**Full-size walking humanoid robot**

**Who needs it and why**
- Shops, offices and event halls want a helper that moves among people, carries small purchases, looks at shelves and equipment, and greets visitors.
- Each customer orders one or two. We expect to build 50 a year.
- A failed joint must be replaceable at the customer's site.

**What it does**
- Walks on two legs at 4 km/h for 2 hours on one battery.
- Gestures, dances, shakes hands and turns its face to the person it talks to.
- Carries 2 kg in each hand at any reach, such as a bag by its handle. It need not pick up small things.
- Reaches at least 550 mm from shoulder to fingertip, and down to a shelf 400 mm above the floor.

**Size and mass**
- 1.4 m tall.
- Passes between shelves 600 mm apart with its arms hanging.
- About 35 kg, so that two people can lift it.

**Safety and handling**
- All supply voltages stay below 60 V DC, also while braking.
- Emergency stop to ISO 13850. No single switching fault may keep the motors powered.
- No cable hangs where it can catch on people or shelves.
- When off, it hangs from the customer's gantry by two shackles with 10 mm pins.
- The battery is changed by hand, without tools.

**Environment**
- Indoors, dry, on level floors, at normal room temperature.

**Cost**
- A premium product. Function and finish come before price, but 50 a year must not call for a large outlay before the first sale.

**Making it**
- Our own workshop and regional suppliers cover moulding, sheet metal, 3D printing, casting, machining, welding, electronics assembly, painting and plating. Standard components come from catalogues.

---

**What the body has to carry**

With a 2 kg bag in each hand the robot weighs 39 kg, or 383 N. Four cases size the joints.

- Standing on one leg. With the hips 108 mm from the middle, the hip roll sees 383 × 0.108 = 41 N m with the bags, and 343 × 0.108 = 37 N m without.
- Crouching to the low shelf. With the line from ankle to knee 40° forward and that from knee to hip 60° back, each knee lies 157 mm ahead of the middle of the sole: 191 N × 0.157 m = 30 N m.
- Pushing off from the toe. The sole ends 147 mm ahead of the ankle: 383 × 0.147 = 56 N m.
- Holding a bag at arm's length. The grip is 540 mm from the shoulder: 19.6 N × 0.54 m = 10.6 N m, plus the arm's own weight.

Speed is the easier part. At 4 km/h a 716 mm leg swings back at about 15 rpm. Dancing and catching a stumble ask for several times that.

**Twenty-nine axes**

Each leg gets three axes at the hip, one at the knee and two at the ankle. Each arm gets three at the shoulder, one at the elbow and three at the wrist. The waist has one and the neck two.

Motorised fingers would add weight at the end of the arm, where it costs most payload, and the brief asks only for a handshake and a bag. The fingers are therefore fixed in a slight curl. Their last joint slopes down by about 21° when the hand hangs, so the wrist must turn the hand inward before it holds a handle.

**One drive pattern in three sizes**

Cables must stay inside, so every large joint needs a hollow shaft. A single planetary stage with the large drive's 71-tooth ring and 25-tooth sun gives only 3.84:1. For 30:1 its sun would need two or three teeth. A strain-wave gear reaches the ratio, but takes each landing in a thin flexible spline. I choose a Wolfrom set, whose stepped planets run in one fixed and one turning ring. It is short, hollow and can be driven backwards.

| Drive | Used at | Ratio | Rated / peak, N m |
|---|---|---|---|
| Large, 88 × 59 mm | hip pitch, knee | 30.8 | 39 / 121 |
| Medium, 78 × 60 mm | hip yaw | 22.9 | 19.7 / 62 |
| Medium, geared lower | hip roll | 47.1 | 36.8 / 115 |
| Medium, wide bore | waist | 22.0 | 18.8 / 59 |
| Small, 56 × 48 mm | shoulder, elbow, wrist roll, ankle | 31 | 8.9 / 28 |

The knee's 30 N m lies inside its rating. Standing on one leg in the same crouch doubles it to 60 N m, half the peak. The hip roll keeps the medium motor and housing; 18 teeth on the planets' second step, where the yaw has 16, bring it to the 37 N m of one-legged standing without bags. With them each step briefly passes the rating, at little more than a third of the peak. Six M5 screws on a 28 mm circle hold its output: 6 × 11.3 kN × 0.15 × 14 mm = 142 N m by friction, against a peak of 115. Should preload fall short, three hardened 4 mm dowels take 115 / 0.014 / 3 = 2,740 N each, or 218 MPa in shear.

Crossed-roller bearings take the tilting loads. Wrist pitch, wrist yaw and the neck use bought 44 mm actuators of 3.5 N m.

**Knee and ankle**

A knee worked by a crank and rod from the hip would lighten the leg. Over 165° of travel, however, a parallel crank's lever falls to cos 82.5° = 13 % at both ends. The drive therefore sits in the knee itself. The knee axis lies 30 mm behind the thigh's top so that the leg folds flat.

At the ankle, one small drive per axis would give 28 N m at peak where 56 are needed. Two drives in the calf work a steel cross joint through cranks and rods instead. They pull together for pitch and against each other for roll. With a 33 mm heel lever on 26 mm cranks they give 2 × 28 × 33/26 = 71 N m near mid-travel. At peak motor torque a rod carries 28/0.026 = 1,080 N with its crank level, and about 28/0.015 = 1,870 N at the ends of travel, where the crank's lever shrinks to 15 mm. The longer one is 225 mm between balls. At 6 mm thick it would buckle at about 2,550 N, only 1.4 times that, and a buckled rod drops the robot. Both rods are therefore 8 mm thick: 2,550 × (8/6)⁴ = 8,060 N, 4.3 times the load. The 3.8 mm relief beside each thread sees 1,870 / 11.3 = 165 MPa, and its fatigue life has to be worked out.

**Narrow enough for the aisle**

With its arms hanging about 10° out and its hands turned 8° in, the robot is about 500 mm wide. The shoulder pitch drives lie inside the torso, with only their noses through its side plates. Outside those plates they would add about 47 mm a side and leave this pose hardly any room in the aisle.

Medium drives in the shoulders would hold the bag at full stretch without a time limit if geared like the hip roll's. With the hip yaw's gears they would have 19.7 N m for 10.6 from the bag and 3 × 9.81 × 0.28 = 8.2 from an arm guessed at 3 kg, too little to spare. Each brings about 0.5 kg more in motor, gears and bearing alone, and is 78 mm across. I keep the small ones for now, which allow only short holds.

**Frames and covers at fifty a year**

Most frames are milled from aluminium 7075-T6. Castings would need patterns, and their bearing and pilot seats would still be machined. The thigh is an I-beam with two flanges 38 mm wide and 4 mm thick. Sideways, the hip roll's peak gives 115,000 / (2 × 4 × 38²/6) = 60 MPa in its straight part. Brackets get root radii that a milling cutter can reach. Drive housings, flanges and caps are turned, then finished on the mill. Rotor shafts, ankle crosses and rods are 42CrMo4 steel.

The covers are sintered in PA12 and painted, since no cover is needed in numbers that repay a mould. Most walls are 2 mm, the chest and back 3.5 mm. Most limb covers close as two halves, screwed through the frame from behind. The visor is clear printed resin, polished and tinted.

**Power that stays under 60 volts**

Fourteen lithium cells in series reach 58.8 V when full and leave almost nothing for braking energy. Thirteen reach 54.6 V, and a resistor is switched across the motor rail above 57.7 V. The pack holds 46.8 V × 9 Ah = 421 Wh, or 210 W over two hours.

Two electronic switches in series feed the motors. The stop button has a separate contact for each, and the computer proves both before every start. The logic stays on.

**Cables through the joints**

One power and data chain per limb runs from drive to drive through bores of 7 and 10 mm. The plug housing is 14.5 mm wide and cannot pass, so bare contacts go through and click into it afterwards. Four cables share the waist. They would fill 61 % of a 10 mm bore, so the waist drive has a wider one, whose 13 mm liner they fill to 36 %. They lie in one open turn above it, which winds and unwinds.

**Building and repairing it**

Each drive is built and calibrated on the bench. Assembly starts at the pelvis, with the waist cables threaded before it closes, and runs outward along each leg. Torso, head and arms follow, then the remaining covers. A failed drive comes out whole once the links beyond it are off, at the hip and shoulder pitch together with its side plate, at the waist only after both hip pitch drives, and its contacts are released with an extraction tool. The battery slides out at the back with its own grip and latch.

**Check against the brief**

- Height: met, 1,400 mm upright.
- Mass: about 35 kg by estimate; to be weighed.
- 4 km/h for 2 hours: to be tested. The joints are fast enough, the hip pitch with 4,800 / 30.8 = 156 rpm for 15; the 210 W average is the open point.
- Gestures and turning the face: the neck turns 60° each way; dancing and the handshake are to be tested.
- 2 kg at any reach: missed for long holds. At full stretch the shoulder works above its 8.9 N m rating but below its peak. The wrist carries 19.6 × 0.163 = 3.2 N m from the bag alone, and with the hand's own weight it probably passes its rated 3.5 too. The elbow, or the shoulder yaw with the arm bent, carries 19.6 × 0.314 = 6.2 N m from the bag, and the forearm and hand take up about all that is left of its 8.9. Question to the buyer: are short holds enough, or are four medium shoulder drives and stronger shoulder yaws, elbows and wrists worth at least 2 kg more?
- Reach: met, about 615 mm for 550.
- Low shelf: in the crouch above, fingertips come down to about 304 mm beside an upright trunk. To reach past its knees at 400 mm it must lean forward; that pose has to be worked out, and balance there is to be tested.
- 600 mm aisle: met standing, about 500 mm. Walking isn't shown: its sway has to be worked out against the 50 mm left on each side.
- Below 60 V: to be tested. A full pack has 54.6 V, and from 57.7 V the 2.2 ohm resistor takes 26 A; a hard landing could return more. The boards of our own 23 drives therefore watch the rail's voltage: they feed back less from 58.5 V and nothing from 59 V, which leaves 1 V for measuring errors. The six bought actuators return at most 6 × 9.7 N m × 15.7 rad/s = 914 W, and the resistor takes 1.5 kW. The braking left for a landing has to be tested.
- Emergency stop: missed until the robot can kneel first, as a stop now lets it sink at once. It has two independent switches; conformity to be tested. The red button also needs a yellow ground, where the cover is now grey.
- Cables: missed at the wrist, where a short slack loop lies in a slot open to the rear; met elsewhere, inside bores, frames and covers. The lead on to the wrist's yaw actuator also crosses the back of the wrist block in the open. Both need covers, which must leave the loop its play; the room that it sweeps over 185° of wrist pitch has to be worked out.
- Gantry: met. The two 12 mm eyes behind the shoulders are wide enough for the pins, and carry 343 / 2 = 172 N each on 2 × 5 × 6 mm, or 3 MPa. Just inboard of them a plain back cover would bulge more than 10 mm into the place of a shackle's inner cheek, so it is recessed there. A 20 mm jaw with 10 mm cheeks, pushed right in, reaches 20 + 10 = 30 mm inward from the outer face of the eye's plate, and the recess 31 mm. A cheek 20 mm across needs 10 mm in front of the pin's middle and has 12.
- Battery without tools: met, as the hand on the grip also lifts the latch.
- Joint replacement on site: to be tested.
- Cost: not costed. No mould or pattern has to be paid for first; the gear sets, cut to order, need a quote.
- Room temperature: to be tested, with the drives at rated torque under closed covers.

Some weak spots remain. There are no brakes, so the robot sinks when stopped and must be hung for starting and battery changes. On a stop or a low battery the legs must first lower it to a stable kneel, still to be tested, on pads fixed to the shin frames, as the 2 mm covers there would crack; then a separate timer for each switch cuts the motors, as ISO 13850 allows. A pose that stands without power has to be worked out first, as it decides where the pads touch the floor. The roots of the hip and arm brackets reach an estimated 240 to 325 MPa at peak torque, so their fatigue life needs testing. A cracked hip bracket drops the robot, so the roots must be thickened until they stay under the alloy's fatigue strength, about 160 MPa. Bending stress falls with the square of the thickness, so this takes up to √(325/160) = 1.4 times as much, and the room for it between drives and covers has to be found. The ankle cannot reach full pitch and full roll together. The drives' narrow gap seals suit dry rooms only.

**Still to be changed**

The model that follows lacks these changes:

- Holding up release: kneeling stop with its knee pads, bracket roots, wrist cables, the stop button's yellow ground.
- Waiting for the buyer: long holds.

design.py (build123d, millimetres) builds the pieces and their assembly, and ends with product, the parts list, where each made piece names the folder of its shop programs. Part 1 of 5:

FILE: design.py
"""Walking humanoid, 1.4 m tall, with 29 driven axes.

Each link is drawn upright for the left side: x outward, -y forward, z up, its origin on its own axis.
"""

import math
from bisect import bisect
from collections import defaultdict, namedtuple
from contextlib import contextmanager
from functools import cache
from itertools import accumulate

from build123d import *


# ---- Skeleton
HIP_X, HIP_Z = 108, 716  # where the hip's pitch and roll axes cross
HIP_YAW_Y, THIGH_TOP = -12, 114  # the yaw axis, and the thigh's seam under the roll axis
KNEE_Y, KNEE_Z = 30, -224  # from the thigh's seam; set back so that the leg folds flat
ANKLE_Y, ANKLE_Z = -20, -316  # from the knee
ANKLE_HEIGHT = HIP_Z - THIGH_TOP + KNEE_Z + ANKLE_Z
SHOULDER_X, SHOULDER_Z, SHOULDER_DROP = 150, 1162, 12  # the roll axis lies under the pitch axis
ELBOW_Y, ELBOW_Z = -14, -214  # from the shoulder's roll axis
FOREARM_Y = 8  # the forearm's axis lies behind the elbow's
WRIST_PITCH_Z, WRIST_YAW_Z = -151, -53  # from the elbow; from the wrist's pitch axis
HEAD_Z = 1222  # the neck's pitch axis

# ---- Stance, in degrees from the straight pose
STRIDE = {1: 1.5, -1: -1.5}  # 1 is the robot's left, -1 its right
LEG_OUT = {1: 0.7, -1: 0.7}
TOE_OUT = {1: 12, -1: 9}
ARM_OUT = {1: 9.5, -1: 10.5}
ARM_IN = {1: 3, -1: 11}
ELBOW_BEND = {1: 10, -1: 10}
HAND_IN = {1: 8, -1: 8}
HEAD_TURN = -6

# ---- Fasteners: pitch, clearance hole, counterbore, head diameter; a cap screw's head is as high as its thread is thick
# Every screw that goes into metal gets medium threadlocker; those through an output are class 12.9.
PITCH = {2: 0.4, 2.5: 0.45, 3: 0.5, 4: 0.7, 5: 0.8, 6: 1}
CLEAR = {2: 2.4, 2.5: 2.9, 3: 3.4, 4: 4.5, 5: 5.5}
SINK = {2: 4.2, 2.5: 5.2, 3: 6, 4: 7.6, 5: 9.2}
HEAD = {2: 3.8, 2.5: 4.5, 3: 5.5, 4: 7, 5: 8.5}
FIT, BOND, PRESS, LEAD = 0.1, 0.04, 0.04, 0.3  # play of a pilot and of a bonded seat, interference of a press fit, lead-in chamfer
RACE_FIT, RACE_SLIDE = 0.01, 0.02  # interference of a bearing's tight seat, k5 on a shaft and N7 in a bore, and play of a sliding one, G6
TAPPER, TAPPER_PILOT, TAPPER_BITE, POST_D, WELL_D = 2.9, 2.3, 6.5, 7.8, 5.9  # cover screws and their posts

# ---- Drives. Each lies under z = 0, its output face; its socket looks along +x.
# The reducer is a Wolfrom set: the sun and the fixed ring mesh with the first step of each planet, the output ring with the second.
Motor = namedtuple("Motor", "d gap rotor stack heads rated peak rpm")
Gears = namedtuple("Gears", "name module sun first second planets d sleeve")  # sun, first and second are numbers of teeth
Rotor = namedtuple("Rotor", "name bearing ball tip flats disc track wave")  # its bearings; both ends of its shaft, and across the flats that turn the sun; its nonius disc, the radius of its sensor, and its wave washer's thickness
Dowels = namedtuple("Dowels", "name d length foot angles play")  # of an output; play is in the limb's bracket
Drive = namedtuple("Drive", "name frame flange d length pilot circle bolt spigot out_circle out_bolt dowels cap_bolt bore roller rotor motor gears")
SMALL = Drive("Small", "Small", "Small", 56, 48, 44, 51, 3, 14, 22, 3, Dowels("Small", 2.5, 12, -7.5, (180,), 0.05), 2, 7, (30, 41, 5),
              Rotor("Small", 6701, (12, 18, 4), 11, 10.2, 30, 11.24, 0.2), Motor(44, 28, 22, 10, 3, 0.33, 1.04, 4500), Gears("Small", 0.5, 28, 20, 17, 4, 43, 37))
MEDIUM = Drive("Medium", "Medium", "Medium", 78, 60, 63, 72, 4, 19, 28, 4, Dowels("Large", 4, 12, -7.5, (180,), 0.05), 2.5, 10, (35, 60, 10),
               Rotor("Large", 6703, (17, 23, 4), 15, 13.8, 30, 11.24, 0.3), Motor(63, 41, 27, 14, 3.6, 0.96, 3, 4100), Gears("Medium", 0.7, 28, 20, 16, 6, 63, 55))
LARGE = Drive("Large", "Large", "Large", 88, 59, 70, 80, 4, 24, 38, 5, MEDIUM.dowels, 2.5, 10, (50, 66, 8),
              MEDIUM.rotor, Motor(72, 48, 27, 14, 3.6, 1.45, 4.45, 4800), Gears("Large", 0.8, 25, 23, 19, 4, 71, 61))
# The hip's roll is geared to carry the robot on one leg at its rated torque. Its six M5 pass 142 N m by friction against a peak of 115, and three hardened dowels stand behind them.
HIP_ROLL = MEDIUM._replace(flange="Hip roll", out_bolt=5, dowels=Dowels("Hip roll", 4, 20, -12, (60, 180, 240), 0.02), gears=MEDIUM.gears._replace(name="Hip roll", second=18))
# The waist has the medium frame round a wider bore, which four cables share.
WAIST = MEDIUM._replace(name="Waist", flange="Waist", bore=14, rotor=Rotor("Waist", 6704, (20, 27, 4), 18.5, 17.3, 34.5, 13.48, 0.36), motor=MEDIUM.motor._replace(rotor=31),
                        gears=Gears("Waist", 0.7, 33, 17, 14, 5, 63, 55))
SUN_MESH, RING_MESHES = 0.98, 0.984  # efficiency of the sun's stage, and of the way from ring to ring
NOSE, SHOULDER, LIP = -1, -7, -2.5  # the drive's front, its mounting face, and the face of the output bearing
SHIM, SLEEVE_IN, WEB, FLANGE_T, SPIGOT_H, SUN_GAP = 0.3, 2.5, 1.5, 4, 1.5, 0.5  # SLEEVE_IN: the nose's end behind the bearing; SUN_GAP: from the housing's wall to the sun's teeth
SHIELD_H, SHIELD_STEP, RIM, BOARD_T, CAP_H, CAP_FLOOR, CAP_MOUTH = 9.1, 0.5, 1, 1.2, 4.3, 1.2, 28
SHIELD_FLANGE, SKIRT, PLUG_FLOOR = 4, 1, 5.7  # the shield's flange between housing and cap; the end of its skirt, clear of the housing's step; the floor of its notch for the plug
WAVE_FREE, WAVE_FITTED, WAVE_W, WAVES = 1.6, 1, 1.1, 3  # the wave washer behind the rotor's rear bearing
PAD_T, PAD_W, PAD_SQUEEZE, PAD_SPAN = 1, 8, 0.3, (104, 262)  # the heat pad under the board's switches, and the angles of its ends
BOARD_BOLT, BOARD_NOTCH, BOARD_BOSS, BOARD_ANGLES = 2, 2.2, 4.8, (62, 155, 205, 298)  # the board's screws, in pairs about x, their notches in its edge, and the shield's bosses under them
CAP_RELIEF = 1.4  # the cap's pockets over their heads
DISC_T, DISC_GAP, OUT_RING_H = 1.3, 1.3, 1.7  # the rotor's nonius disc and its way to the board; the output's ring
THERMISTOR_ANGLE, PIN_RELIEF = 270, 1  # where the winding's thermistor leads come through, and the step in the shield under the socket's pins
LUG_ANGLES, LUG_H = (0, 60, 180, 240), 6  # the four lugs that key the fixed ring in the housing
SOCKET, SOCKET_W, KEYHOLE = (20, 14.5, 5.2), 15.5, (11, 5.6)  # a socket with its plug in it, their window in cap and shield, and the cable's slot in a bracket
SOCKET_L, SHROUD, PLUG_NOSE, PLUG_BARB = 12, 0.7, 5, 0.45  # the socket by itself and the wall of its shroud; how far the plug enters, and its barbs
BOARD_BACK, TUBE_END = 5.4, 5.7  # from the cap's back: the board, and the cable tube's mouth
BRIDGE, BRIDGE_IN, STRAP, STRAP_HEAD = (6, 2, 1.6, 0.3), 7, (1.8, 0.8), 3  # the bridge that the onward lead is tied to: length, width, height, sheet, and how far inside the lead's pads; a cable tie
FRONT_ANGLES, REAR_ANGLES, CAP_ANGLES, KEEP_ANGLES, LEAD_ANGLES = range(30, 360, 60), range(60, 360, 60), (90, 210, 330), (120, 300), (128, 180, 232)
MINI_D, MINI_L, MINI_FLANGE, MINI_OUT_CIRCLE, MINI_REAR_CIRCLE = 44, 37, 32, 26, 34  # bought actuator of wrists and neck
MINI_ANGLES = range(45, 360, 90)

# ---- Frames. A pair is the two faces of a plate.
HIP_FACE, WAIST_FACE = 60, 825  # output faces of the hip pitch and waist drives
PELVIS_SIDE = (HIP_FACE + SHOULDER, HIP_FACE + NOSE)
PELVIS_R, PELVIS_TOP_W, WAIST_PLATE_T, WAIST_PLATE_Y = 45, 27, 20, (-42, 47)
WAIST_PLATE_Z = WAIST_FACE + NOSE - WAIST_PLATE_T / 2
PELVIS_BOLTS = [(y, WAIST_PLATE_Z + z) for y in (-9, 9) for z in (-5, 5)]
PELVIS_DOWELS, PELVIS_DOWEL = [(y, WAIST_PLATE_Z) for y in (-20, 20)], (6, 16)  # they take the hip's torque
TIE_Z, TIE_W, TIE_T, TIE_LOBE, CUP_BOLTS = -49.5, 8, 8, 7, [(-30, 45), (30, 45)]
IMU_BOLTS = [(-7, 0), (7, 0)]
ROLL_FACE, HIP_ARM_T, HIP_ARM_W, HIP_FOOT = -29, 20, 21, (-108, -100)
HIP_RIB, HIP_ROOT, HIP_GROOVE = (12, -93), 6.2, 8  # the end and the top of the rib on the hip arm's foot, its root radius, and the depth of the cable's groove
HIP_HUB_R, LEG_PLATE_T, SHIN_ARM_T, LEG_IN = 27, 8, 10, 30  # LEG_IN: how far a leg swings inward
HIP_HUB_ROOT = 4  # the radius between the hip bracket's two plates
THIGH_FACE = HIP_FOOT[0] - MEDIUM.length + THIGH_TOP
THIGH_W, THIGH_D, THIGH_FLANGE, THIGH_WEB = 19, 27, 4, (4, 9)
THIGH_BEND, THIGH_SLANT, THIGH_SWEEP, THIGH_ROOT = -169, 25, 40, 4.2  # where the front flange turns toward the knee, its angle and radius; the radius in the channels' corners
THIGH_WINDOWS = [(THIGH_FACE - LEG_PLATE_T, -90), (-100, -124), (-134, -158)]
KNEE_FACE, KNEE_R = 11, 47
KNEE_HOOP, KNEE_SADDLE, KNEE_NOTCH = -8, (47.5, 52), 9  # the inner face of the thigh's hoop round the knee drive; both radii of the saddle that joins its flanges, and the lead's notch in it
ANKLE_FACE, ANKLE_DRIVES = -2, (-88, -147)
SHIN_FRONT, SHIN_W, SHIN_TOP, SHIN_WAIST, SHIN_CROTCH = -32, 33, -50, -250, -292
CROSS_W, CROSS_H, CHEEK, FORK_R = 12, 16, (13, 20), 12
PIN_D, PIN_L, PIN_HEAD, BUSH_D, BUSH_FLANGE = 8, 8.1, (12, 3), 10, (13, 0.9)
ANKLE_PIN, WRIST_PIN, PIN_SUNK = (6, 6), (5, 5.5), 1.9  # thread and its length; the ankle's pins stand in a seat
CRANK_R, CRANK_T, HEEL_BALL, HEEL_W, HEEL_R = 26, 6, (33, 11), 9, 7
BALL_D, BALL_BORE, EYE, EYE_SHANK = 12, 6, (16, 4.5), (8, 22)
CRANK_BALL_W, CRANK_COLLAR, CRANK_BOSS, HEEL_BALL_W, HEEL_COLLAR = 8, 8.5, (10, 2.5), 14, 7.5
HEEL_PIN = (45, 9.5, 10, 4.5)  # ISO 7379: lengths of shoulder and thread, diameter and height of the head
ROD_D, ROD_THREAD, ROD_FREE, ROD_RELIEF, ROD_CENTRES = 8, 7.5, 5.5, (3.8, 1.5), (225, 166)  # thread in the eye, and outside it for the lock nut
SOLE_T, SOLE_PLATE_T, SHOE_FLOOR, FOOT_T = 4, 3, 2, 6
FOOT_Z = -ANKLE_HEIGHT + SOLE_T + SOLE_PLATE_T + SHOE_FLOOR
FOOT_W, FOOT_TOE, FOOT_HEEL = 22, -116, 40
FOOT_BOLTS = [(x, y) for x in (-16, 16) for y in (-100, 28)]
COLUMN_D, COLUMN_BORE, COLUMN_FLANGE, COLUMN_CIRCLE = 50, 40, 68, 59
LINER_BORE, LINER_FLARE = 13, (18, 0.5)  # the PTFE liner of the waist's bore
BUNDLE = {"leg": (3, -1.7), "waist": (1.7, 3.2), "inertial unit": (-2.7, 3)}  # where the cables lie in it
SLACK_Z, SLACK_SWELL = (836, 898), 2.8  # the cables' open turn in the column, and how much wider than the bundle it is
ANCHOR_T, ANCHOR_POST, ANCHOR_TIE = 3, (4, 3, 2.6), 1.6  # the leg cables' anchor; half width, depth and height of its post; the tie above the waist drive's cap
DECK, YOKE, SPINE, TORSO_SIDE = (944, 952), (1120, 1128), (-26, -18), (95, 101)
TORSO_SIDE_W, DECK_BACK, YOKE_BACK = 27, 58, 26
TORSO_BOLTS = [(y, DECK[0] + 4.5) for y in (-14, 14)] + [(sum(SPINE) / 2, z) for z in (990, 1080)] + [(y, sum(YOKE) / 2) for y in (-6, 16)]
EAR, EAR_R, EAR_EYE = (44, 1180), 11, 12  # the two eyes that the robot is lifted and hung by
SHACKLE = (70, 32, 1167)  # the back cover's recess inboard of each eye: its inner side, front and floor
SPINE_WINDOWS, SPINE_WINDOW_W = ((962, 1032), (1042, 1112)), 47
BATTERY_W, BATTERY_TOP, BATTERY_BUTTON, BATTERY_PLAY = 62, 1116, (0, 1020), 0.3
LATCH_W, LATCH_T, LATCH_Y, BARB, CATCH = 15, 3, (8, 68), (13, 2), (16, 40, 48)  # the pack's latch: half width, thickness, root and tip; its barb; the deck's slot
LATCH_FOOT, LATCH_BOLTS, LATCH_GRIP = -6, [(-9, 1), (9, 1)], 4  # the front end of the block that it is screwed on by
GRIP_W, GRIP_Y, GRIP_Z = 36, (34, 54), (960, 976, 992)  # the pack's grip: half width; its floor and its lip; bottom, lip and top
PACK_SOCKET = (8, 16, 6)  # across, high, and how far it enters the pack
POWER_Z, POWER_SIZE, POWER_LIFT = 996, (120, 72), 6
POWER_BOLTS = [(x, z) for x in (-55, 55) for z in (-31, 31)]
POWER_SOCKETS = {"battery": (42, -10), "left leg": (18, -30), "right leg": (-18, -30), "waist": (0, -30), "inertial unit": (-34, -31), "left arm": (52, 14), "right arm": (-52, 14),
                 "neck": (-18, 27), "computer": (19, 28), "stop": (42, 29), "fan": (-42, 30), "chest lamp": (-31, 30), "head lamp": (-5, 30), "brake resistor": (42, -29),
                 "thermal switch": (53, -3)}
PACK_PINS = [(x, s * y) for s in (-1, 1) for y in (2.6, 5.8) for x in (-1.6, 1.6)]  # four for each pole of the pack's plug
RESISTOR_AT, RESISTOR, RESISTOR_BOLTS = (76, 1035), (14, 50, 15), [(-10.7, 19.85), (10.7, -19.85)]  # the brake resistor, in the usual 50 W case
THERMAL_LUG, THERMAL_BODY = 0.5, (6, 4, 14, 3.5)  # the thermal switch on its upper foot: the lug; width, both ends and height of the body
COMPUTER_Z, COMPUTER_SIZE = 1074, (104, 64, 26)
COMPUTER_BOLTS = [(x, z) for x in (-55, 55) for z in (-24, 24)]
SLEEVE_BOLTS, COLLAR_BOLTS = [(-46, 0), (46, 0)], [(-9, 30), (3, 30)]
ARM_PLATE_T, SHOULDER_FACE = 6, TORSO_SIDE[1] - NOSE - SHOULDER_X
SHOULDER_ROOT, SHOULDER_HOLLOW = 2, 6.2  # the shoulder bracket's radii: between its two plates, and in its lower edge
ARM_ROLL_FACE, ARM_FOOT, ARM_FORK_W = -22, (-45, -39), 14
ARM_ROOT, ARM_GROOVE = 5, 5  # shoulder arm and elbow bracket: the radius between upright and foot, and the depth of the cable's groove
ARM_FACE = ARM_FOOT[0] - SMALL.length
ARM_SLEEVE_SCREW = (-5, sum(ARM_FOOT) / 2)  # y and z, for the half of the sleeve that lies toward -y
BONE_W, BONE_D, BONE_FLANGE, BONE_END = -14, 20, 3, -184
ELBOW_FACE, ELBOW_R, ELBOW_ENDS, ELBOW_FOOT, ELBOW_W = 20, 31.5, (-33, 39), (-42, -36), 15
HATCH_W, HATCH_END, HATCH_FLOOR, HATCH_SCREWS = 13, -49, 1.5, [(y, sum(ELBOW_FOOT) / 2) for y in (-8, 8)]  # over the wrist roll's plug: half width, lower edge, and what lies under its screws
FORK_TOP = ELBOW_FOOT[0] - SMALL.length - WRIST_PITCH_Z
FORK_D, FORK_STEP, FORK_BASE, FORK_W, WRIST_CHEEK, WRIST_R = 62, 48, 39, 18, (22, 29), 25
LOOP_W, LOOP_Y, LOOP_Z = 4.2, 29, (27.5, 46)  # the slack loop of the wrist's lead: half width of its slot in the fork, its reach, its lower and upper run
HAND_BASE, HAND_CIRCLE, HAND_FLANGE = (-47, -40), 24, (46, 4)
HAND_LIP, HAND_BLEND, BROW_GAP = 25.5, 3, 3  # half width of the hand fork's flared foot, the radius of its front edge, and the gap from there to the wrist block's brow
NECK_FACE = YOKE[1] + MINI_L
NECK_WEB, HEAD_PLATE, HEAD_PLATE_W, HEAD_PLATE_Z = (-24, -18), (-18, -13), 25, (76, 142)
CAMERA_Z, CAMERA_BOLTS, LIGHT_BAR_Z, CHEST_LAMP_Z = 107, [(-18, 0), (18, 0)], 135, 1166
CAMERA_T, CAMERA_GRIP, GROMMET_Z, GROMMET_D = 16, 11.5, CAMERA_Z + 17, 10
HOOD_WALL, FUNNEL = 1.5, [(HEAD_PLATE[0] - CAMERA_T - 0.3, 14, -6, 6), (-80, 46, -32, 22)]  # y, half width, bottom and top of the camera's view
MICROPHONE_PORTS = [(x, -50) for x in (-9, -3, 3, 9)]

# ---- Posts of the covers: x, z, and the front and back face of the frame that they clamp
PELVIS_POSTS = [(0, HIP_Z + TIE_Z, -TIE_W, TIE_W), (-48.8, 796, 3, 3), (48.8, 796, 3, 3)]
HIP_POSTS = [(x, -88, ROLL_FACE - HIP_ARM_T, ROLL_FACE) for x in (-13, 13)]
THIGH_POSTS = [(0, z, -THIGH_D, THIGH_FLANGE - THIGH_D) for z in (-76, -150)]
SHIN_POSTS = [(0, z, ANKLE_FACE + SHOULDER, ANKLE_FACE + NOSE) for z in (-190, -232)]
TORSO_POSTS = [(x, z, *SPINE) for x in (-78, 78) for z in (975, 1110)]
SHOULDER_POSTS = [(-34.5, SHOULDER_DROP + z, ARM_ROLL_FACE - NOSE, ARM_ROLL_FACE - SHOULDER) for z in (-13, 13)]
ARM_POSTS = [(0, z, BONE_D - BONE_FLANGE, BONE_D) for z in (-122, -160)]
VAMP_POSTS = [(x, -60) for x in (-16, 16)]  # upright: x, y
HEAD_POSTS, HEAD_POST = [(x, 84) for x in (-13.5, 13.5)], (10, 20)

# ---- Skin: rows of (station, from, to across, from, to in depth, fullness, widest line)
WALL, CHEST_WALL, SEAM, INLAY = 2, 3.5, 0.4, 0.15  # INLAY: the glue line round a piece that is let in
HEAD_ROWS = [(1236, -22, 22, -46, 4, 2.2, -20), (1244, -35, 35, -60, 26, 2.2, -16), (1262, -46, 46, -69, 44, 2.3, -10), (1295, -53, 53, -75, 58, 2.4, -6),
             (1335, -56, 56, -77, 68, 2.4, -4), (1352, -56, 56, -75, 68, 2.4, -4), (1400, -56, 56, -74, 67, 2.4, -4)]
HEAD_CROWN = 44
TORSO_ROWS = [(881, -62, 62, -52, 48, 3, 0), (895, -78, 78, -63, 58, 3.2, 0), (920, -95, 95, -70, 65, 3.4, 0), (948, -105, 105, -73, 69, 3.6, 0),
              (1010, -106, 106, -74, 71, 3.6, 0), (1062, -106, 106, -75, 72, 3.6, 0), (1098, -106, 106, -82, 73, (3.6, 3), 0), (1135, -105, 105, -77, 70, (3.4, 2.8), 0),
              (1168, -105, 105, -64, 61, 3, 0), (1188, -105, 105, -53, 53, 2.8, 0), (1197, -99, 99, -48, 49, 2.5, 0), (1204, -76, 76, -46, 47, 2.2, 0),
              (1211, -55, 55, -44, 45, 2, 0), (1218, -45, 45, -43, 44, 2, 0)]
PELVIS_ROWS = [(651, -66, 66, -14, 14, 5, 0), (659, -68, 68, -34, 34, 5, 0), (680, -72, 72, -55, 55, 5, 0), (716, -76, 76, -66, 66, 5, 0), (756, -79, 79, -66, 66, 3.6, 0),
               (792, -80, 80, -62, 62, 2.8, 0), (812, -73, 73, -58, 58, 2.8, 0), (828, -62, 62, -53, 53, 2.8, 0)]
HIP_COVER_ROWS = [(-44, -47, 47, -48, 56, 6, 0), (-22, -45, 45, -48, 56, 7, 0), (-2, -44, 44, -48, 56, 7, 0), (44, -44, 44, -48, 56, 7, 0)]
HIP_CAP_ROWS = [(-THIGH_TOP + SEAM, -46, 46, -61, 33, 2.4, -12), (-100, -45, 45, -61, 33, 2.4, -12), (-78, -43, 43, -60, 31, 2.7, -14), (-40, -42, 42, -59, 20, 3, -20),
                (-6, -42, 42, -58, 8, 3, -24), (42, -42, 42, -57, 8, 3, -24)]
THIGH_ROWS = [(-205, -35, 35, -20, 31, (3.5, 2), 10), (-193, -37, 37, -28, 31, (3.5, 2.1), 8), (-175, -40, 40, -37, 31, (3.5, 2.4), 4), (-145, -43, 43, -46, 32, (3.5, 2.7), 0),
              (-100, -46, 46, -52, 37, (3, 2.8), 0), (-52, -47, 47, -53, 44, (2.4, 2.7), 0), (-SEAM, -46, 46, -49, 45, 2.4, 0)]
SHIN_ROWS = [(-294, -24.5, 24.5, -43, 18, (4, 3), -15), (-270, -25.5, 25.5, -44, 21, (4.5, 3), -15), (-235, -30, 30, -48, 26, (4.5, 2.8), -15), (-190, -35, 35, -56, 31, (4.5, 2.7), -15),
             (-145, -39, 39, -63, 34, (4.5, 2.8), -15), (-95, -39.5, 39.5, -63, 27, (4.5, 2.8), -15), (-55, -36, 36, -59, 18, (4.5, 2.3), -15), (-20, -33, 33, -55, 10, (4, 2), -17),
             (14, -32, 32, -51, 8, (4, 2), -19)]
SHOE_ROWS = [(FOOT_Z - SHOE_FLOOR, -44, 44, -147, 55, (2.6, 2.9), -70), (-47, -43, 43, -145, 55, (2.6, 2.9), -68), (-41, -40, 40, -139, 54, (2.7, 2.9), -64), (-31, -38, 38, -131, 53, (2.9, 2.9), -56),
             (-21, -36, 36, -102, 52, (3.2, 3), -36), (-7, -33, 33, -62, 50, (3.4, 3.2), -8), (10, -29, 29, -33, 48, (3.5, 3.5), 6)]
SHOULDER_ROWS = [(-44, -19, 43, -31, 31, 2.2, 0), (-32, -24, 41, -34, 34, 2.8, 0), (-14, -33, 37, -37, 37, 3.8, 0), (0, -35, 35, -38, 38, 4.2, 0), (14, -32, 32, -37, 37, 4.2, 0),
                 (25, -24.5, 24.5, -35, 35, 4.2, 0), (32, -14, 14, -32, 32, 4, 0), (35, -3, 3, -26, 26, 3, 0)]
ARM_SEAM = -66
ARM_TOP_ROWS = [(ARM_SEAM + SEAM, -31.5, 31.5, -31.5, 31.5, 2.2, 0), (-46, -33, 33, -32.5, 32.5, 2.7, 0), (-30, -34.5, 34.5, -32.5, 32.5, 3, 0), (-18, -35.5, 35.5, -32.5, 32.5, 3, 0)]
ARM_ROWS = [(-198, -23, 27, -26, 25, 3.8, 0), (-170, -25, 27, -26, 27, 3.6, 0), (-130, -29, 29, -29, 29, 2.9, 0), (-94, -31, 31, -31, 31, 2.2, 0), (ARM_SEAM - SEAM, -31.5, 31.5, -31.5, 31.5, 2.2, 0)]
PALM_ROWS = [(-134, 4, 22, -34, 34, 4, 0), (-116, 0, 23, -36, 36, 3.2, 0), (-92, -7, 23, -34, 34, 2.8, 0), (-70, -13, 19, -26, 26, 2.4, 0), (-58, -16, 16, -19, 19, 2.1, 0), (-49, -17, 17, -18, 18, 2, 0)]
FINGER = [(13, -124, 7), (13, -138, 7.2), (11.5, -151, 7.3), (7, -163, 6.6), (0, -172, 6.6), (-9, -178.5, 6), (-21, -183, 5.5)]  # x, z, radius
FINGERS = [(-24, 0.96), (-8, 1), (8, 0.95), (24, 0.8)]  # y, and length against the middle finger
THUMB = [(4, -6, -66, 8), (-2, -21, -78, 12), (-7, -34, -92, 10.5), (-9, -41, -108, 9), (-9, -44, -122, 9), (-8, -44, -134, 7.8), (-7, -43, -148, 7)]
FINGER_KNUCKLES, THUMB_KNUCKLES = (0.35, 0.6, 0.8), (0.55, 0.78)  # as shares of the length

# ---- Seams, windows and details of the skin
VISOR = [(0, 1295, 46), (18, 1354, 32), (-18, 1354, 32)]
LIGHT_BAR, CHEST_STRIP = (27, 3), (4.5, 1127)  # half width and half height; half width and lower end
CHEST_PANEL = [(57, 894, 30), (95, 950, 40), (95, 1106, 40), (112, 1146), (112, 1230)]
CHEST_SLOT = (76, 1091, 1081, 1068)  # half width, height of its tips, of its upper and of its lower edge
TORSO_SPLIT = [(-18, 870), (-18, 1112), (-3, 1128), (-3, 1230)]
SHIELD_EDGE = [(21, 640), (23, 697), (31, 737), (44, 762), (62, 782), (90, 797)]
THIGH_SPLIT = [(22, -230), (22, -177), (-6, -160), (-6, 10)]
SHIN_SPLIT = [(0, -300), (0, -204), (-10, -190), (-10, -70), (0, -49), (0, 20)]
ARM_SPLIT = [(ELBOW_Y, -210), (ELBOW_Y, -180), (4, -168), (4, -60)]
HIP_PLUG, HIP_SCOOP = [(0, -3, 28), (0, -12, 28), (0, -34, 10)], 70  # the plug is round above and pointed below
GROOVE = (1, 0.7)  # width and depth of a seam that is only sunk in
KNEE_DISH = 36
WAIST_LEDGES = [(848, 851), (869, 872)]  # across each cheek of the waist's sleeve
SHIN_HEM, SHOE_COLLAR, VAMP_Z = -278, [(-18, 11), (5, 0), (58, -12)], -33
VAMP, VAMP_NOTCH, WELT_Z = [(0, -96, 32), (27, -10), (-27, -10)], (22, -54, 9), -41  # the notch in each side of the vamp: x and y of its tip, and half its mouth
TOE_UP, TOE_DOWN, THROAT = 50, 25, (26, -14.5)  # the ankle's pitch; half width and front of the shin's room in the shoe when the toe is up
WAIST_SLEEVE, WAIST_SCREWS = (55, 44, 829, 880.5), [(0, 848), (0, 868)]  # half width, half depth, bottom, top; its screws
DOOR = (BATTERY_W + 1.5, DECK[0] - 3, YOKE[1] + 1)  # half width, bottom and top of the battery's opening
STOP_AT, FAN_AT, FAN_Y, FAN_BOLTS = (0, 1152), (-45, 1150), 46, [(-16, 16), (16, -16)]


# ---- Lofted skins
UPRIGHT = Plane((0, 0, 0), x_dir=(0, 0, 1), z_dir=(0, 1, 0))  # rows along z: across is x, depth is y
OUTWARD = Plane((0, 0, 0), x_dir=(1, 0, 0), z_dir=(0, -1, 0))  # rows along x: across is z, depth is -y


def section(x, y0, y1, z0, z1, n, mid):
    """The outline at station x, widest at depth mid. n: 2 an ellipse, 3 full, 6 nearly square; one for each side of mid."""
    y, half, edges = (y0 + y1) / 2, (y1 - y0) / 2, []
    for high, power in zip((z1 - mid, z0 - mid), n):
        turns = [k * math.pi / 200 for k in range(201)]
        rise = [abs(math.sin(t)) ** (2 / power) if 0 < k < 200 else 0 for k, t in enumerate(turns)]
        fine = [(y + half * math.copysign(abs(math.cos(t)) ** (2 / power), math.cos(t)), mid + high * r) for t, r in zip(turns, rise)]
        run = [0, *accumulate(math.dist(a, b) for a, b in zip(fine, fine[1:]))]
        spots = [(bisect(run, s := run[-1] * k / 12) - 1, s) for k in range(1, 12)]
        between = [[a + (b - a) * (s - run[i]) / (run[i + 1] - run[i]) for a, b in zip(fine[i], fine[i + 1])] for i, s in spots]
        ways = [Vector(0, 0, math.copysign(run[-1] / 12, way * high)) for way in (1, -1)]
        edges.append(Edge.make_spline([Vector(x, *p) for p in (fine[0], *between, fine[-1])], ways, parameters=list(range(13)), scale=False))
    return Wire(edges)


def rounded(row, depth, how):
    """Rows that close an end over depth, as a "dome" or as a "barrel" about the depth axis."""
    x, y0, y1, z0, z1, n, mid = row
    y, out = (y0 + y1) / 2, []
    for f in (0.12, 0.2, 0.3, 0.4, 0.5, 0.6, 0.7, 0.8, 0.87, 0.93, 0.97, 0.99, 1):
        fz = f if how == "dome" else 1 - (1 - f) ** 4 * 0.4
        out.append((x + depth * (1 - math.sqrt(1 - f * f)), y + (y0 - y) * f, y + (y1 - y) * f, mid + (z0 - mid) * fz, mid + (z1 - mid) * fz, n, mid))
    return out


def even(rows):
    """Rows at even steps, on curves that pass through the given ones and never overshoot them."""
    flat = [(*r[:5], *(r[5] if isinstance(r[5], tuple) else (r[5], r[5])), r[6]) for r in rows]
    steps = [math.hypot(b[0] - a[0], max(abs(v - u) for u, v in zip(a[1:5], b[1:5]))) for a, b in zip(flat, flat[1:])]
    rates = [[(v - u) / h for u, v in zip(a, b)] for a, b, h in zip(flat, flat[1:], steps)]
    slopes = [rates[0], *([2 * p * q / (p + q) if p * q > 0 else 0 for p, q in zip(a, b)] for a, b in zip(rates, rates[1:])), rates[-1]]
    out, count = [], min(max(round(sum(steps) / 11), 3 * len(rows) // 2, 12), 40)
    for i in range(count):
        s, k = i * sum(steps) / (count - 1), 0
        while k < len(steps) - 1 and s > steps[k]:
            s, k = s - steps[k], k + 1
        t, h = s / steps[k], steps[k]
        r = [(1 + 2 * t) * (1 - t) ** 2 * a + t * (1 - t) ** 2 * h * p + t * t * (3 - 2 * t) * b + t * t * (t - 1) * h * q
             for a, b, p, q in zip(flat[k], flat[k + 1], slopes[k], slopes[k + 1])]
        out.append((*r[:5], (r[5], r[6]), r[7]))
    return out


def body(rows, wall=0, shut=(False, False), end=None, at=UPRIGHT):
    """A smooth solid through rows. With wall it is the room inside, which runs out past each end that isn't shut; end rounds off the last row."""
    if wall:
        pairs = [(rows[max(k - 1, 0)], rows[min(k + 1, len(rows) - 1)]) for k in range(len(rows))]
        rows = [(r[0], *(r[i] + wall * math.hypot(1, (b[i] - a[i]) / (b[0] - a[0])) * (1 if i % 2 else -1) for i in range(1, 5)), *r[5:]) for r, (a, b) in zip(rows, pairs)]
        rows = [r for r in rows if r[2] - r[1] > 2 * wall]
        rows[0] = (rows[0][0] + (wall if shut[0] else -1), *rows[0][1:])
        rows[-1] = (rows[-1][0] - (wall if shut[1] or end else -1) * (shut[1] != "tip"), *rows[-1][1:])
    if end:
        rows = rows[:-1] + rounded(rows[-1], wall - end[0], end[1])[::-1]
    return Solid.make_loft([at * section(*r) for r in even(rows)])


# ---- Sketches and features that the pieces share
CUT, FAR = Mode.SUBTRACT, 300


def polar(r, angles):
    return [(r * math.cos(math.radians(a)), r * math.sin(math.radians(a))) for a in angles]


def seat(origin, normal, toward, s=1):
    """A place whose z is normal and whose x points toward; s = -1 gives it on the right side."""
    flip = lambda v: (s * v[0], v[1], v[2])
    return Location(Plane(flip(origin), x_dir=flip(toward), z_dir=flip(normal)))


def facing(axis, at, way):
    """The function that turns a sketch's points into places on the face at that station of an axis, looking along it (1) or against it (-1)."""
    normal = {"X": (way, 0, 0), "Y": (0, way, 0), "Z": (0, 0, way)}[axis]
    point = {"X": lambda u, v: (at, u, v), "Y": lambda u, v: (u, at, v), "Z": lambda u, v: (u, v, at)}[axis]
    return lambda points: [seat(point(*p[:2]), normal, (0, 1, 0) if axis == "X" else (1, 0, 0)) for p in points]


def pattern(place, r, angles, z=0):
    return [place * Pos(x, y, z) for x, y in polar(r, angles)]


def discs(d, *centres):
    with BuildSketch() as sketch:
        with Locations(*(centres or [(0, 0)])):
            Circle(d / 2)
    return sketch.sketch


def box(u0, u1, v0, v1, r=0):
    with BuildSketch() as sketch:
        with Locations(((u0 + u1) / 2, (v0 + v1) / 2)):
            RectangleRounded(abs(u1 - u0), abs(v1 - v0), r) if r else Rectangle(abs(u1 - u0), abs(v1 - v0))
    return sketch.sketch


def belt(*wheels):
    """The outline of a belt laid anticlockwise round wheels (u, v, radius); no radius is a sharp corner, a negative one a hollow."""
    wheels = [(complex(w[0], w[1]), w[2] if len(w) > 2 else 0) for w in wheels]
    runs = []
    for (a, ra), (b, rb) in zip(wheels, wheels[1:] + wheels[:1]):
        k = (ra - rb) / abs(b - a)
        normal = (b - a) / abs(b - a) * complex(k, -math.sqrt(1 - k * k))
        runs.append((a + ra * normal, b + rb * normal))
    xy = lambda p: (p.real, p.imag)
    with BuildSketch() as sketch:
        with BuildLine():
            for (a, b), (c, _) in zip(runs, runs[1:] + runs[:1]):
                Line(xy(a), xy(b))
                if abs(c - b) > 1e-6:
                    TangentArc(xy(b), xy(c), tangent=xy(b - a))
        make_face()
    return sketch.sketch


def outline(*corners):
    """A polygon through corners (u, v), rounded where a radius follows."""
    with BuildSketch() as sketch:
        Polygon(*[c[:2] for c in corners], align=None)
        for c in corners:
            if len(c) > 2:
                fillet(sketch.vertices().sort_by_distance((*c[:2], 0))[0], c[2])
    return sketch.sketch


def mirrored(*half):
    """Corners of an outline that is symmetric about u = 0, from those of its right half."""
    return [*half, *[(-c[0], *c[1:]) for c in half[::-1] if c[0]]]


def rooted(sketch, base, r):
    """An upright's outline, with a root radius where it stands on v = base."""
    ground = box(-200, 200, base - 1, base)
    with BuildSketch() as out:
        add(sketch + ground)
        fillet([v for v in out.vertices() if abs(v.Y - base) < 1e-6 and abs(v.X) < 199], r)
        add(ground, mode=CUT)
    return out.sketch


def prism(axis, lo, hi, sketch):
    """A sketch drawn in (y, z), (x, z) or (x, y), extruded along X, Y or Z."""
    plane = {"X": Plane.YZ.offset(lo), "Y": Plane.XZ.offset(-hi), "Z": Plane.XY.offset(lo)}[axis]
    with BuildPart() as part:
        extrude(plane * sketch, hi - lo, dir=plane.z_dir)
    return part.part


def pad(axis, lo, hi, sketch, mode=Mode.ADD):
    add(prism(axis, lo, hi, sketch), mode=mode)


def pocket(axis, lo, hi, sketch):
    pad(axis, lo, hi, sketch, CUT)


@cache
def turned(*corners):
    """A profile of (diameter, z) corners revolved about z; a third number chamfers that corner."""
    points = []
    for before, c, after in zip(corners[-1:] + corners[:-1], corners, corners[1:] + corners[:1]):
        here = Vector(c[0] / 2, c[1])
        points += [here + (Vector(o[0] / 2, o[1]) - here).normalized() * c[2] for o in (before, after)] if len(c) > 2 else [here]
    with BuildPart() as part:
        with BuildSketch(Plane.XZ):
            Polygon(*[(p.X, p.Y) for p in points], align=None)
        revolve(axis=Axis.Z)
    return part.part


def ring(outer, inner, z0, z1):
    return turned((inner, z0), (outer, z0), (outer, z1), (inner, z1))


def bit(*steps, lead=0, over=0):
    """What a stepped hole takes out, from z = 0 down: steps are (diameter, depth)."""
    corners, z = [(0, over)], over
    for d, depth in steps:
        corners += [(d, z), (d, -depth)]
        z = -depth
    if lead:
        corners[1:2] = [(steps[0][0] + 2 * lead, 0), (steps[0][0], -lead)]
    return turned(*corners, (0, z))


def holes(places, *steps, lead=0, over=0):
    add([place * bit(*steps, lead=lead, over=over) for place in places], mode=CUT)


def tapped(places, m, depth):
    """Blind threads, drilled three pitches deeper."""
    holes(places, (m, depth), (m - PITCH[m], depth + 3 * PITCH[m]))


def sunk(places, m, depth, through):
    holes(places, (SINK[m], depth), (CLEAR[m], through))


def output_seat(drive, place, thick, grip=None, slot=KEYHOLE[0]):
    """Where a drive's output is bolted on: pilot, dowels, cable bore and six holes, sunk to leave grip under the heads; slot leads the cable off along x."""
    inward = place * Rot(180, 0, 0)
    holes([inward], (drive.spigot, SPIGOT_H + 0.2), (drive.bore + 1, thick), lead=LEAD)
    holes(pattern(place, drive.out_circle / 2, drive.dowels.angles, thick), (drive.dowels.d + drive.dowels.play, thick))
    places = pattern(place, drive.out_circle / 2, FRONT_ANGLES, thick)
    sunk(places, drive.out_bolt, thick - grip, thick) if grip else holes(places, (CLEAR[drive.out_bolt], thick))
    if slot:
        add(place * prism("Z", 0, thick, belt((0, 0, KEYHOLE[1] / 2), (slot, 0, KEYHOLE[1] / 2))), mode=CUT)


def front_seat(drive, place):
    """Where a drive's nose goes through a plate: its pilot bore and six sunk holes."""
    holes([place * Pos(0, 0, SHOULDER) * Rot(180, 0, 0)], (drive.pilot, NOSE - SHOULDER), lead=LEAD)
    sunk(pattern(place, drive.circle / 2, FRONT_ANGLES, NOSE), drive.bolt, drive.bolt, NOSE - SHOULDER)


def rear_seat(drive, place, thick):
    """Where a drive is bolted on by its cap: five holes, and a spigot that is cut away for the socket and the onward lead."""
    face, r = place * Pos(0, 0, -drive.length), CAP_MOUTH / 2
    add(face * prism("Z", 0, CAP_FLOOR - 0.2, discs(CAP_MOUTH - FIT) - box(0, r, -SOCKET_W / 2, SOCKET_W / 2)))
    add(face * prism("Z", -1 if drive is SMALL else -2, CAP_FLOOR, belt(*[(0, s * tail_r(drive), drive.bore / 2) for s in (-1, 1)])), mode=CUT)
    holes(pattern(face, drive.circle / 2, REAR_ANGLES), (CLEAR[drive.bolt], thick))


def mini_output_seat(place, thick, grip):
    places = pattern(place, MINI_OUT_CIRCLE / 2, FRONT_ANGLES, thick)
    sunk(places, 3, thick - grip, thick) if grip < thick else holes(places, (CLEAR[3], thick))


def mini_rear_seat(place, thick):
    sunk(pattern(place * Pos(0, 0, -MINI_L - thick) * Rot(180, 0, 0), MINI_REAR_CIRCLE / 2, MINI_ANGLES), 3, thick - 3, thick)


def other_hand(piece):
    with BuildPart() as part:
        mirror(piece, Plane.YZ)
    return part.part


# ---- Where each drive sits in the link that carries it
def hip_pitch_seat(s=1):
    return seat((HIP_FACE, 0, 0), (1, 0, 0), (0, 0, 1), s)


WAIST_SEAT = seat((0, 0, WAIST_FACE), (0, 0, 1), (0, 1, 0))
HIP_HUB = seat((HIP_FACE - HIP_X, 0, 0), (1, 0, 0), (0, 1, 0))
HIP_ROLL_SEAT = seat((0, ROLL_FACE, 0), (0, -1, 0), (-1, 0, 0))
HIP_ARM_HUB = seat((0, ROLL_FACE, 0), (0, -1, 0), (0, 0, -1))
HIP_YAW_SEAT = seat((0, HIP_YAW_Y, HIP_FOOT[0] - MEDIUM.length), (0, 0, -1), (0, -1, 0))
THIGH_HUB = seat((0, 0, THIGH_FACE), (0, 0, -1), (1, 0, 0))
KNEE_SEAT = seat((KNEE_FACE, KNEE_Y, KNEE_Z), (1, 0, 0), (0, -0.5, math.sqrt(0.75)))
SHIN_HUB = seat((KNEE_FACE, 0, 0), (1, 0, 0), (0, -0.5, -math.sqrt(0.75)))
ANKLE_SEATS = [seat((0, ANKLE_FACE, z), (0, 1, 0), (0, 0, way)) for z, way in zip(ANKLE_DRIVES, (1, -1))]
SHOULDER_PITCH_SEAT = seat((SHOULDER_X + SHOULDER_FACE, 0, SHOULDER_Z), (1, 0, 0), (0, -1, 0))
SHOULDER_HUB = seat((SHOULDER_FACE, 0, SHOULDER_DROP), (1, 0, 0), (0, 1, 0))
ARM_ROLL_SEAT = seat((0, ARM_ROLL_FACE, 0), (0, -1, 0), (-math.sqrt(0.75), 0, 0.5))
ARM_TOP_HUB = seat((0, ARM_ROLL_FACE, 0), (0, -1, 0), (0, 0, -1))
ARM_YAW_SEAT = seat((0, 0, ARM_FACE), (0, 0, -1), (0, -1, 0))
BONE_HUB = seat((0, 0, ARM_FACE), (0, 0, -1), (1, 0, 0))
ELBOW_SEAT = seat((ELBOW_FACE, ELBOW_Y, ELBOW_Z), (1, 0, 0), (0, 0.5, math.sqrt(0.75)))
ELBOW_HUB = seat((ELBOW_FACE, 0, 0), (1, 0, 0), (0, FOREARM_Y, sum(ELBOW_FOOT) / 2))
WRIST_ROLL_SEAT = seat((0, FOREARM_Y, ELBOW_FOOT[0] - SMALL.length), (0, 0, -1), (1, 0, 0))
FORK_HUB = seat((0, 0, FORK_TOP), (0, 0, -1), (1, 0, 0))
WRIST_PITCH_SEAT = seat((WRIST_CHEEK[0], 0, 0), (1, 0, 0), (0, 0, 1))
WRIST_HUB = seat((WRIST_CHEEK[0], 0, 0), (1, 0, 0), (0, 1, 0))
HAND_HUB = seat((0, -WRIST_CHEEK[0], 0), (0, -1, 0), (1, 0, 0))
WRIST_YAW_SEAT = Pos(0, 0, WRIST_YAW_Z) * seat((0, -WRIST_CHEEK[0], 0), (0, -1, 0), (0, 0, 1))
NECK_YAW_SEAT = seat((0, 0, NECK_FACE), (0, 0, 1), (0, -1, 0))
NECK_HUB = seat((0, 0, NECK_FACE - HEAD_Z), (0, 0, 1), (1, 0, 0))
NECK_PITCH_SEAT = seat((NECK_WEB[1] + MINI_L, 0, 0), (1, 0, 0), (0, 0, -1))
CUP_SCREW_ANGLES = (120, 240)


# ---- The drive in its three frames
def levels(drive):
    """Stations along a drive: the back of its output bearing and of its gears, both faces of the stator, the board's front, the cap's seat."""
    back = BOARD_BACK + SHIELD_H - drive.length
    front = back + drive.motor.stack
    return LIP - drive.roller[2], front + drive.motor.heads + 2, front, back, back - SHIELD_H + BOARD_T, CAP_H - drive.length


def joint_z(drive):
    """Where the nose lies on the housing."""
    return levels(drive)[0] - SLEEVE_IN


def split_z(drive):
    """Between the two steps of the planets."""
    bearing, gears, *_ = levels(drive)
    return (bearing - WEB + gears) / 2


def ring_teeth(gears):
    """Of the fixed ring and of the output ring."""
    return gears.sun + 2 * gears.first, gears.sun + gears.first + gears.second


def gearing(gears):
    """Ratio and efficiency of a reducer."""
    fixed, out = ring_teeth(gears)
    k = fixed * gears.second / (out * gears.first)
    return round((1 + fixed / gears.sun) / (1 - k), 2), SUN_MESH * (1 - k) / (1 - RING_MESHES * k)


def lap(drive):
    """How far a shoulder reaches over a ring of the output bearing, in diameter."""
    return round((drive.roller[1] - drive.roller[0]) / 3)


def collar_d(drive):
    """The seat of the rotor's rear bearing, where it reaches into the magnet ring."""
    return drive.rotor.ball[1] + 2.4


def boss_d(drive):
    """The hub round each of the rotor's bearings, inside the heads of the winding."""
    return collar_d(drive) if drive is SMALL else drive.rotor.disc + 4


def lugs(drive, play=0):
    """The outline of the fixed ring's lugs, between the housing's screws."""
    r, half = drive.gears.d / 2, drive.bolt - play / 2
    return Sketch([Rot(0, 0, a) * (discs(2 * half, (r + 1, 0)) - box(0, r + 1, -r, r) + box(r - 1, r + 1, -half, half)).face() for a in LUG_ANGLES])


def cap_r(drive):
    return drive.circle / 2 - 0.5


def cap_length(drive):
    """Of the screws that hold the nose and the flange; those of the cap are longer by the shield's flange."""
    return 6 if drive is SMALL else 8


def nose_floor(drive):
    """What is left of the nose under its own two screws."""
    return 0.8 if drive is SMALL else 2.5


def lead_r(drive):
    """Where the stator's three leads pass the shield to the board."""
    return drive.motor.d / 2 - 4


def tail_r(drive):
    """Where the onward lead is soldered to the board, toward -y."""
    return drive.motor.d / 2 - 4.5


def board_r(drive):
    """Where the board is screwed to the shield."""
    return drive.motor.d / 2 - 1.2


def lead_z(drive, d):
    """The middle of an onward lead, where it lies on its bridge."""
    return BOARD_BACK - BRIDGE[2] - d / 2 - drive.length


def board_hole(drive):
    """The output's encoder ring turns in it, and the board lifts off over that ring."""
    return drive.bore + 5


def socket_span(drive):
    """From the back of the socket to the end of its plug."""
    inner = max(drive.bore / 2 + 3.3, drive.motor.d / 2 - 18)
    return inner, inner + SOCKET[0]


def housing(drive):
    """Its wall between gears and motor takes the rotor's front bearing, which slides in and is bonded."""
    _, gears, front, back, _, cap_seat = levels(drive)
    joint, end, motor, bell, (_, ball, width) = joint_z(drive), cap_seat + SHIELD_FLANGE, drive.motor, drive.motor.d + 2 * RIM, drive.rotor.ball
    with BuildPart() as part:
        add(turned((drive.gears.d, joint, LEAD), (drive.d, joint, LEAD), (drive.d, end, LEAD), (bell, end, LEAD), (bell, back - SHIELD_STEP), (motor.d, back - SHIELD_STEP, LEAD), (motor.d, front),
                   (ball + RACE_SLIDE, front, LEAD), (ball + RACE_SLIDE, front + width), (ball - 2, front + width), (ball - 2, gears), (drive.gears.d, gears)))
        add(ring(motor.d - 2.4, boss_d(drive), front, front + motor.heads + 0.5), mode=CUT)
        pocket("Z", joint - LUG_H - 0.5, joint, lugs(drive))
        tapped(pattern(Pos(0, 0, joint), drive.circle / 2, FRONT_ANGLES), drive.bolt, 2.5 * drive.bolt - 0.5)
        tapped(pattern(Pos(0, 0, joint), cap_r(drive), KEEP_ANGLES), drive.cap_bolt, 3 * drive.cap_bolt)
        rear = Pos(0, 0, end) * Rot(180, 0, 0)
        tapped(pattern(rear, drive.circle / 2, [-a for a in REAR_ANGLES]), drive.bolt, 2.5 * drive.bolt)
        tapped(pattern(rear, cap_r(drive), [-a for a in CAP_ANGLES]), drive.cap_bolt, 3 * drive.cap_bolt)
    return part.part

def nose(drive):
    """The presser flange: it clamps the output bearing's outer ring on the fixed gear's sleeve. Two screws keep it on; the six that mount the drive go through it."""
    joint, mouth, pilot, roller = joint_z(drive), drive.roller[1] - lap(drive), drive.pilot - FIT, drive.roller[1] - RACE_FIT
    thick, shoulder = SHOULDER - joint, Pos(0, 0, SHOULDER)
    with BuildPart() as part:
        add(turned((mouth, NOSE), (pilot, NOSE, LEAD), (pilot, SHOULDER), (drive.d, SHOULDER, LEAD), (drive.d, joint, LEAD), (roller, joint, LEAD), (roller, LIP), (mouth, LIP)))
        holes(pattern(shoulder, drive.circle / 2, FRONT_ANGLES), (CLEAR[drive.bolt], thick))
        sunk(pattern(shoulder, cap_r(drive), KEEP_ANGLES), drive.cap_bolt, thick - nose_floor(drive), thick)
    return part.part


def flange(drive):
    """Clamps the output bearing's inner ring on the output gear; its brim runs in the nose as a gap seal."""
    bore, spigot, pilot, shoulder, brim = drive.bore + 1, drive.spigot - FIT, drive.roller[0] - BOND, drive.roller[0] + lap(drive), drive.roller[1] - lap(drive) - 0.4
    with BuildPart() as part:
        add(turned((bore, SPIGOT_H, LEAD), (spigot, SPIGOT_H, LEAD), (spigot, 0), (brim, 0, LEAD), (brim, LIP + 0.4), (shoulder, LIP + 0.4), (shoulder, LIP), (pilot, LIP),
                   (pilot, -FLANGE_T, LEAD), (bore, -FLANGE_T, LEAD)))
        holes(pattern(Pos(), drive.out_circle / 2, FRONT_ANGLES), (CLEAR[drive.out_bolt], FLANGE_T))
        holes(pattern(Pos(), drive.out_circle / 2, drive.dowels.angles), (drive.dowels.d + 0.02, FLANGE_T))
        sunk(pattern(Pos(), drive.out_circle / 2, KEEP_ANGLES), drive.cap_bolt, drive.cap_bolt + 0.2, FLANGE_T)
    return part.part


def pad_bore(drive):
    return max(drive.motor.d - 1 - 2 * PAD_W, drive.rotor.disc + 2)


def board_bosses(drive, play=0):
    return discs(BOARD_BOSS + play, *polar(board_r(drive), BOARD_ANGLES))


def shield(drive):
    """The motor's end bell, clamped by its flange between housing and cap. The rotor's rear bearing slides in it against a wave washer, and the board is screwed on. z = 0 is the stator's back."""
    (_, ball, width), motor, boss, well = drive.rotor.ball, drive.motor, boss_d(drive), drive.rotor.disc + 1
    od, bed, top = motor.d + 2 * RIM - BOND, SHIELD_H - BOARD_T, SHIELD_H + BOARD_BACK - CAP_H
    floor, disc, face = bed - PAD_T + PAD_SQUEEZE, bed - DISC_GAP - DISC_T - 0.4, top - SHIELD_FLANGE
    with BuildSketch() as tray:
        Circle(motor.d / 2)
        add(board_bosses(drive), mode=CUT)
        fillet([v for v in tray.vertices() if Vector(v).length > motor.d / 2 - 0.1 and abs(v.Y) > 0.1], 2.2)
    with BuildPart() as part:
        add(turned((ball - 2, 0), (boss, 0), (boss, SKIRT), (od, SKIRT, LEAD), (od, face), (drive.d, face, LEAD), (drive.d, top, LEAD), (motor.d, top, LEAD), (motor.d, bed), (well, bed),
                   (well, disc), (ball - 2, disc)))
        add(ring(collar_d(drive), ball - 2, -WAVE_FITTED, 0))
        holes([Pos(0, 0, -WAVE_FITTED) * Rot(180, 0, 0)], (ball + RACE_SLIDE, width + WAVE_FITTED), lead=LEAD)
        add(ring(motor.d - 2.4, boss, 0, motor.heads + 0.5), mode=CUT)
        pocket("Z", floor, bed, tray.sketch)
        pocket("Z", bed, top, board_bosses(drive))
        pocket("Z", floor - PIN_RELIEF, floor, discs(pad_bore(drive) - 1))
        pocket("Z", PLUG_FLOOR, top, box(motor.d / 2 - 4, drive.d, -SOCKET_W / 2, SOCKET_W / 2, 2.2))
        holes(pattern(Pos(0, 0, floor), lead_r(drive), (*LEAD_ANGLES, THERMISTOR_ANGLE)), (3, floor))
        holes([Pos(0, tail_r(drive) - 1, floor)], (8, floor))  # clears the soldered ends of the onward lead
        holes(pattern(Pos(0, 0, bed), board_r(drive), BOARD_ANGLES), (BOARD_BOLT, bed))
        holes(pattern(Pos(0, 0, top), drive.circle / 2, [-a for a in REAR_ANGLES]), (CLEAR[drive.bolt], SHIELD_FLANGE))
        holes(pattern(Pos(0, 0, top), cap_r(drive), [-a for a in CAP_ANGLES]), (CLEAR[drive.cap_bolt], SHIELD_FLANGE))
    return part.part


def wave_washer(drive):
    """Drawn at its free height, about z = 0; it bears on the outer ring alone."""
    thick = drive.rotor.wave
    outer, swing, angles = drive.rotor.ball[1] / 2 - 0.2, (WAVE_FREE - thick) / 2, range(0, 360, 15)
    rims = [Edge.make_spline([Vector(x, y, swing * math.cos(math.radians(WAVES * a)) - thick / 2) for a, (x, y) in zip(angles, polar(r, angles))], periodic=True) for r in (outer, outer - WAVE_W)]
    with BuildPart() as part:
        add(Solid.extrude(Face.make_surface_from_curves(*rims), (0, 0, thick)))
    return part.part


def heat_pad(drive):
    """Soft silicone between the board's switches and the shield, notched for the stator's leads and the board's bosses."""
    r, (first, last) = drive.motor.d / 2 - 0.5, PAD_SPAN
    with BuildPart() as part:
        with BuildSketch():
            Circle(r)
            Circle(pad_bore(drive) / 2, mode=CUT)
            add(outline((0, 0), *polar(2 * r, (first, 180, last))), mode=Mode.INTERSECT)
            add([Rot(0, 0, a) * belt((lead_r(drive) + 0.5, 0, 1.5), (r + 2, 0, 1.5)) for a in LEAD_ANGLES], mode=CUT)
            add(board_bosses(drive, 1.6), mode=CUT)
        extrude(amount=PAD_T)
    return part.part


def rotor_shaft(drive):
    _, gears, front, back, board, _ = levels(drive)
    rotor, bore, collar = drive.rotor, drive.bore + 2, drive.motor.rotor - BOND
    seat_d, end_d, step = rotor.ball[0] + RACE_FIT, rotor.tip - BOND, rotor.ball[0] + 2
    tip, shoulder, rear, tail = split_z(drive), gears + SUN_GAP, back + WAVE_FITTED, board + DISC_GAP
    with BuildPart() as part:
        add(turned((bore, tip), (end_d, tip, LEAD), (end_d, shoulder), (seat_d, shoulder, LEAD), (seat_d, front), (step, front), (step, front - 0.5), (collar, front - 0.5, LEAD),
                   (collar, rear + 0.5, LEAD), (step, rear + 0.5), (step, rear), (seat_d, rear), (seat_d, tail + DISC_T, LEAD), (end_d, tail + DISC_T), (end_d, tail, LEAD), (bore, tail)))
        for s in (1, -1):
            pocket("Z", shoulder, tip, box(s * (rotor.flats - BOND) / 2, s * end_d, -end_d, end_d))
    return part.part


def cable_tube(drive):
    """Bonded in the output gear: it keeps the cable off the rotor, and its collar carries the output's encoder ring."""
    end, od, collar = TUBE_END - drive.length, drive.bore + 1 - BOND, drive.bore + 2 - BOND
    with BuildPart() as part:
        add(turned((drive.bore, SPIGOT_H), (od, SPIGOT_H, LEAD), (od, end + OUT_RING_H), (collar, end + OUT_RING_H), (collar, end), (drive.bore, end, 0.6)))
    return part.part


def cap(drive):
    """z = 0 lies on the shield's flange; the pilot ends just clear of the board's edge."""
    pilot, room, high = drive.motor.d - FIT, drive.motor.d - 2.4, BOARD_BACK - CAP_H - 0.15
    with BuildPart() as part:
        add(turned((room, high), (pilot, high, LEAD), (pilot, 0), (drive.d, 0), (drive.d, -CAP_H, LEAD), (CAP_MOUTH, -CAP_H, LEAD), (CAP_MOUTH, CAP_FLOOR - CAP_H), (room, CAP_FLOOR - CAP_H)))
        back = Pos(0, 0, -CAP_H) * Rot(180, 0, 0)
        holes(pattern(back, drive.circle / 2, [-a for a in REAR_ANGLES]), (CLEAR[drive.bolt], CAP_H))
        sunk(pattern(back, cap_r(drive), [-a for a in CAP_ANGLES]), drive.cap_bolt, drive.cap_bolt + 0.2, CAP_H)
        pocket("Z", -CAP_H, high, box(0, drive.d, -SOCKET_W / 2, SOCKET_W / 2))
        pocket("Z", -CAP_RELIEF, high, board_bosses(drive))
        pocket("Z", -CAP_H, high, box(-drive.bore / 2, drive.bore / 2, -tail_r(drive) - 2.5, 0, 2.2))  # the onward lead's way to the bore
    return part.part


def driver_board(drive):
    with BuildPart() as part:
        with BuildSketch():
            Circle(drive.motor.d / 2 - 0.1)
            Circle(board_hole(drive) / 2, mode=CUT)
            add([Rot(0, 0, a) * belt((board_r(drive), 0, BOARD_NOTCH / 2), (drive.d, 0, BOARD_NOTCH / 2)) for a in BOARD_ANGLES], mode=CUT)
        extrude(amount=BOARD_T)
    return part.part


def race(bore, outer, width, inner):
    """One ring of a bought bearing; the rolling elements are drawn as a vee on the inner one."""
    mid, vee = (bore + outer) / 2 + (-0.03 if inner else 0.03), (outer - bore) / 5
    wall = bore if inner else outer
    with BuildPart() as part:
        add(turned((wall, 0, LEAD), (mid, 0), (mid + vee, width / 2), (mid, width), (wall, width, LEAD)))
    return part.part


def shim(drive):
    """Chosen for each bearing, 0.03 thicker than its room, so that the nose clamps the outer ring before it seats."""
    bearing = levels(drive)[0]
    with BuildPart() as part:
        add(ring(drive.roller[1] - FIT, drive.gears.sleeve, bearing - SHIM, bearing))
    return part.part


def ring_gear(drive):
    """The fixed ring, keyed by its lugs and bonded, its teeth drawn as their pitch circle; its sleeve centres the nose and backs the output bearing"""
    (bearing, gears, *_), split, joint = levels(drive), split_z(drive) - 0.15, joint_z(drive) - 0.2
    outer, sleeve, teeth = drive.gears.d - BOND, drive.roller[1] - BOND, ring_teeth(drive.gears)[0] * drive.gears.module
    with BuildPart() as part:
        add(turned((drive.gears.sleeve, bearing - SHIM), (sleeve, bearing - SHIM, LEAD), (sleeve, joint), (outer, joint), (outer, gears, LEAD), (teeth, gears), (teeth, split), (drive.gears.sleeve, split)))
        pad("Z", joint - LUG_H, joint, lugs(drive, BOND))
    return part.part


def output_gear(drive):
    """The output ring, its teeth drawn as their pitch circle; its hub carries the bearing and takes the limb's screws"""
    bearing, top, split = levels(drive)[0], -FLANGE_T - 0.2, split_z(drive) + 0.15
    hub, shoulder, outer, teeth = drive.roller[0] + RACE_FIT, drive.roller[0] + lap(drive), drive.gears.sleeve - 0.6, ring_teeth(drive.gears)[1] * drive.gears.module
    face, thick = Pos(0, 0, top), top - bearing + WEB
    with BuildPart() as part:
        add(turned((drive.bore + 1, top), (hub, top, LEAD), (hub, bearing), (shoulder, bearing), (shoulder, bearing - 0.4), (outer, bearing - 0.4), (outer, split), (teeth, split),
                   (teeth, bearing - WEB), (drive.bore + 1, bearing - WEB, LEAD)))
        holes(pattern(face, drive.out_circle / 2, FRONT_ANGLES), (drive.out_bolt, thick))
        holes(pattern(face, drive.out_circle / 2, KEEP_ANGLES), (drive.cap_bolt, thick))
        holes(pattern(face, drive.out_circle / 2, drive.dowels.angles), (drive.dowels.d, top - drive.dowels.foot))
    return part.part
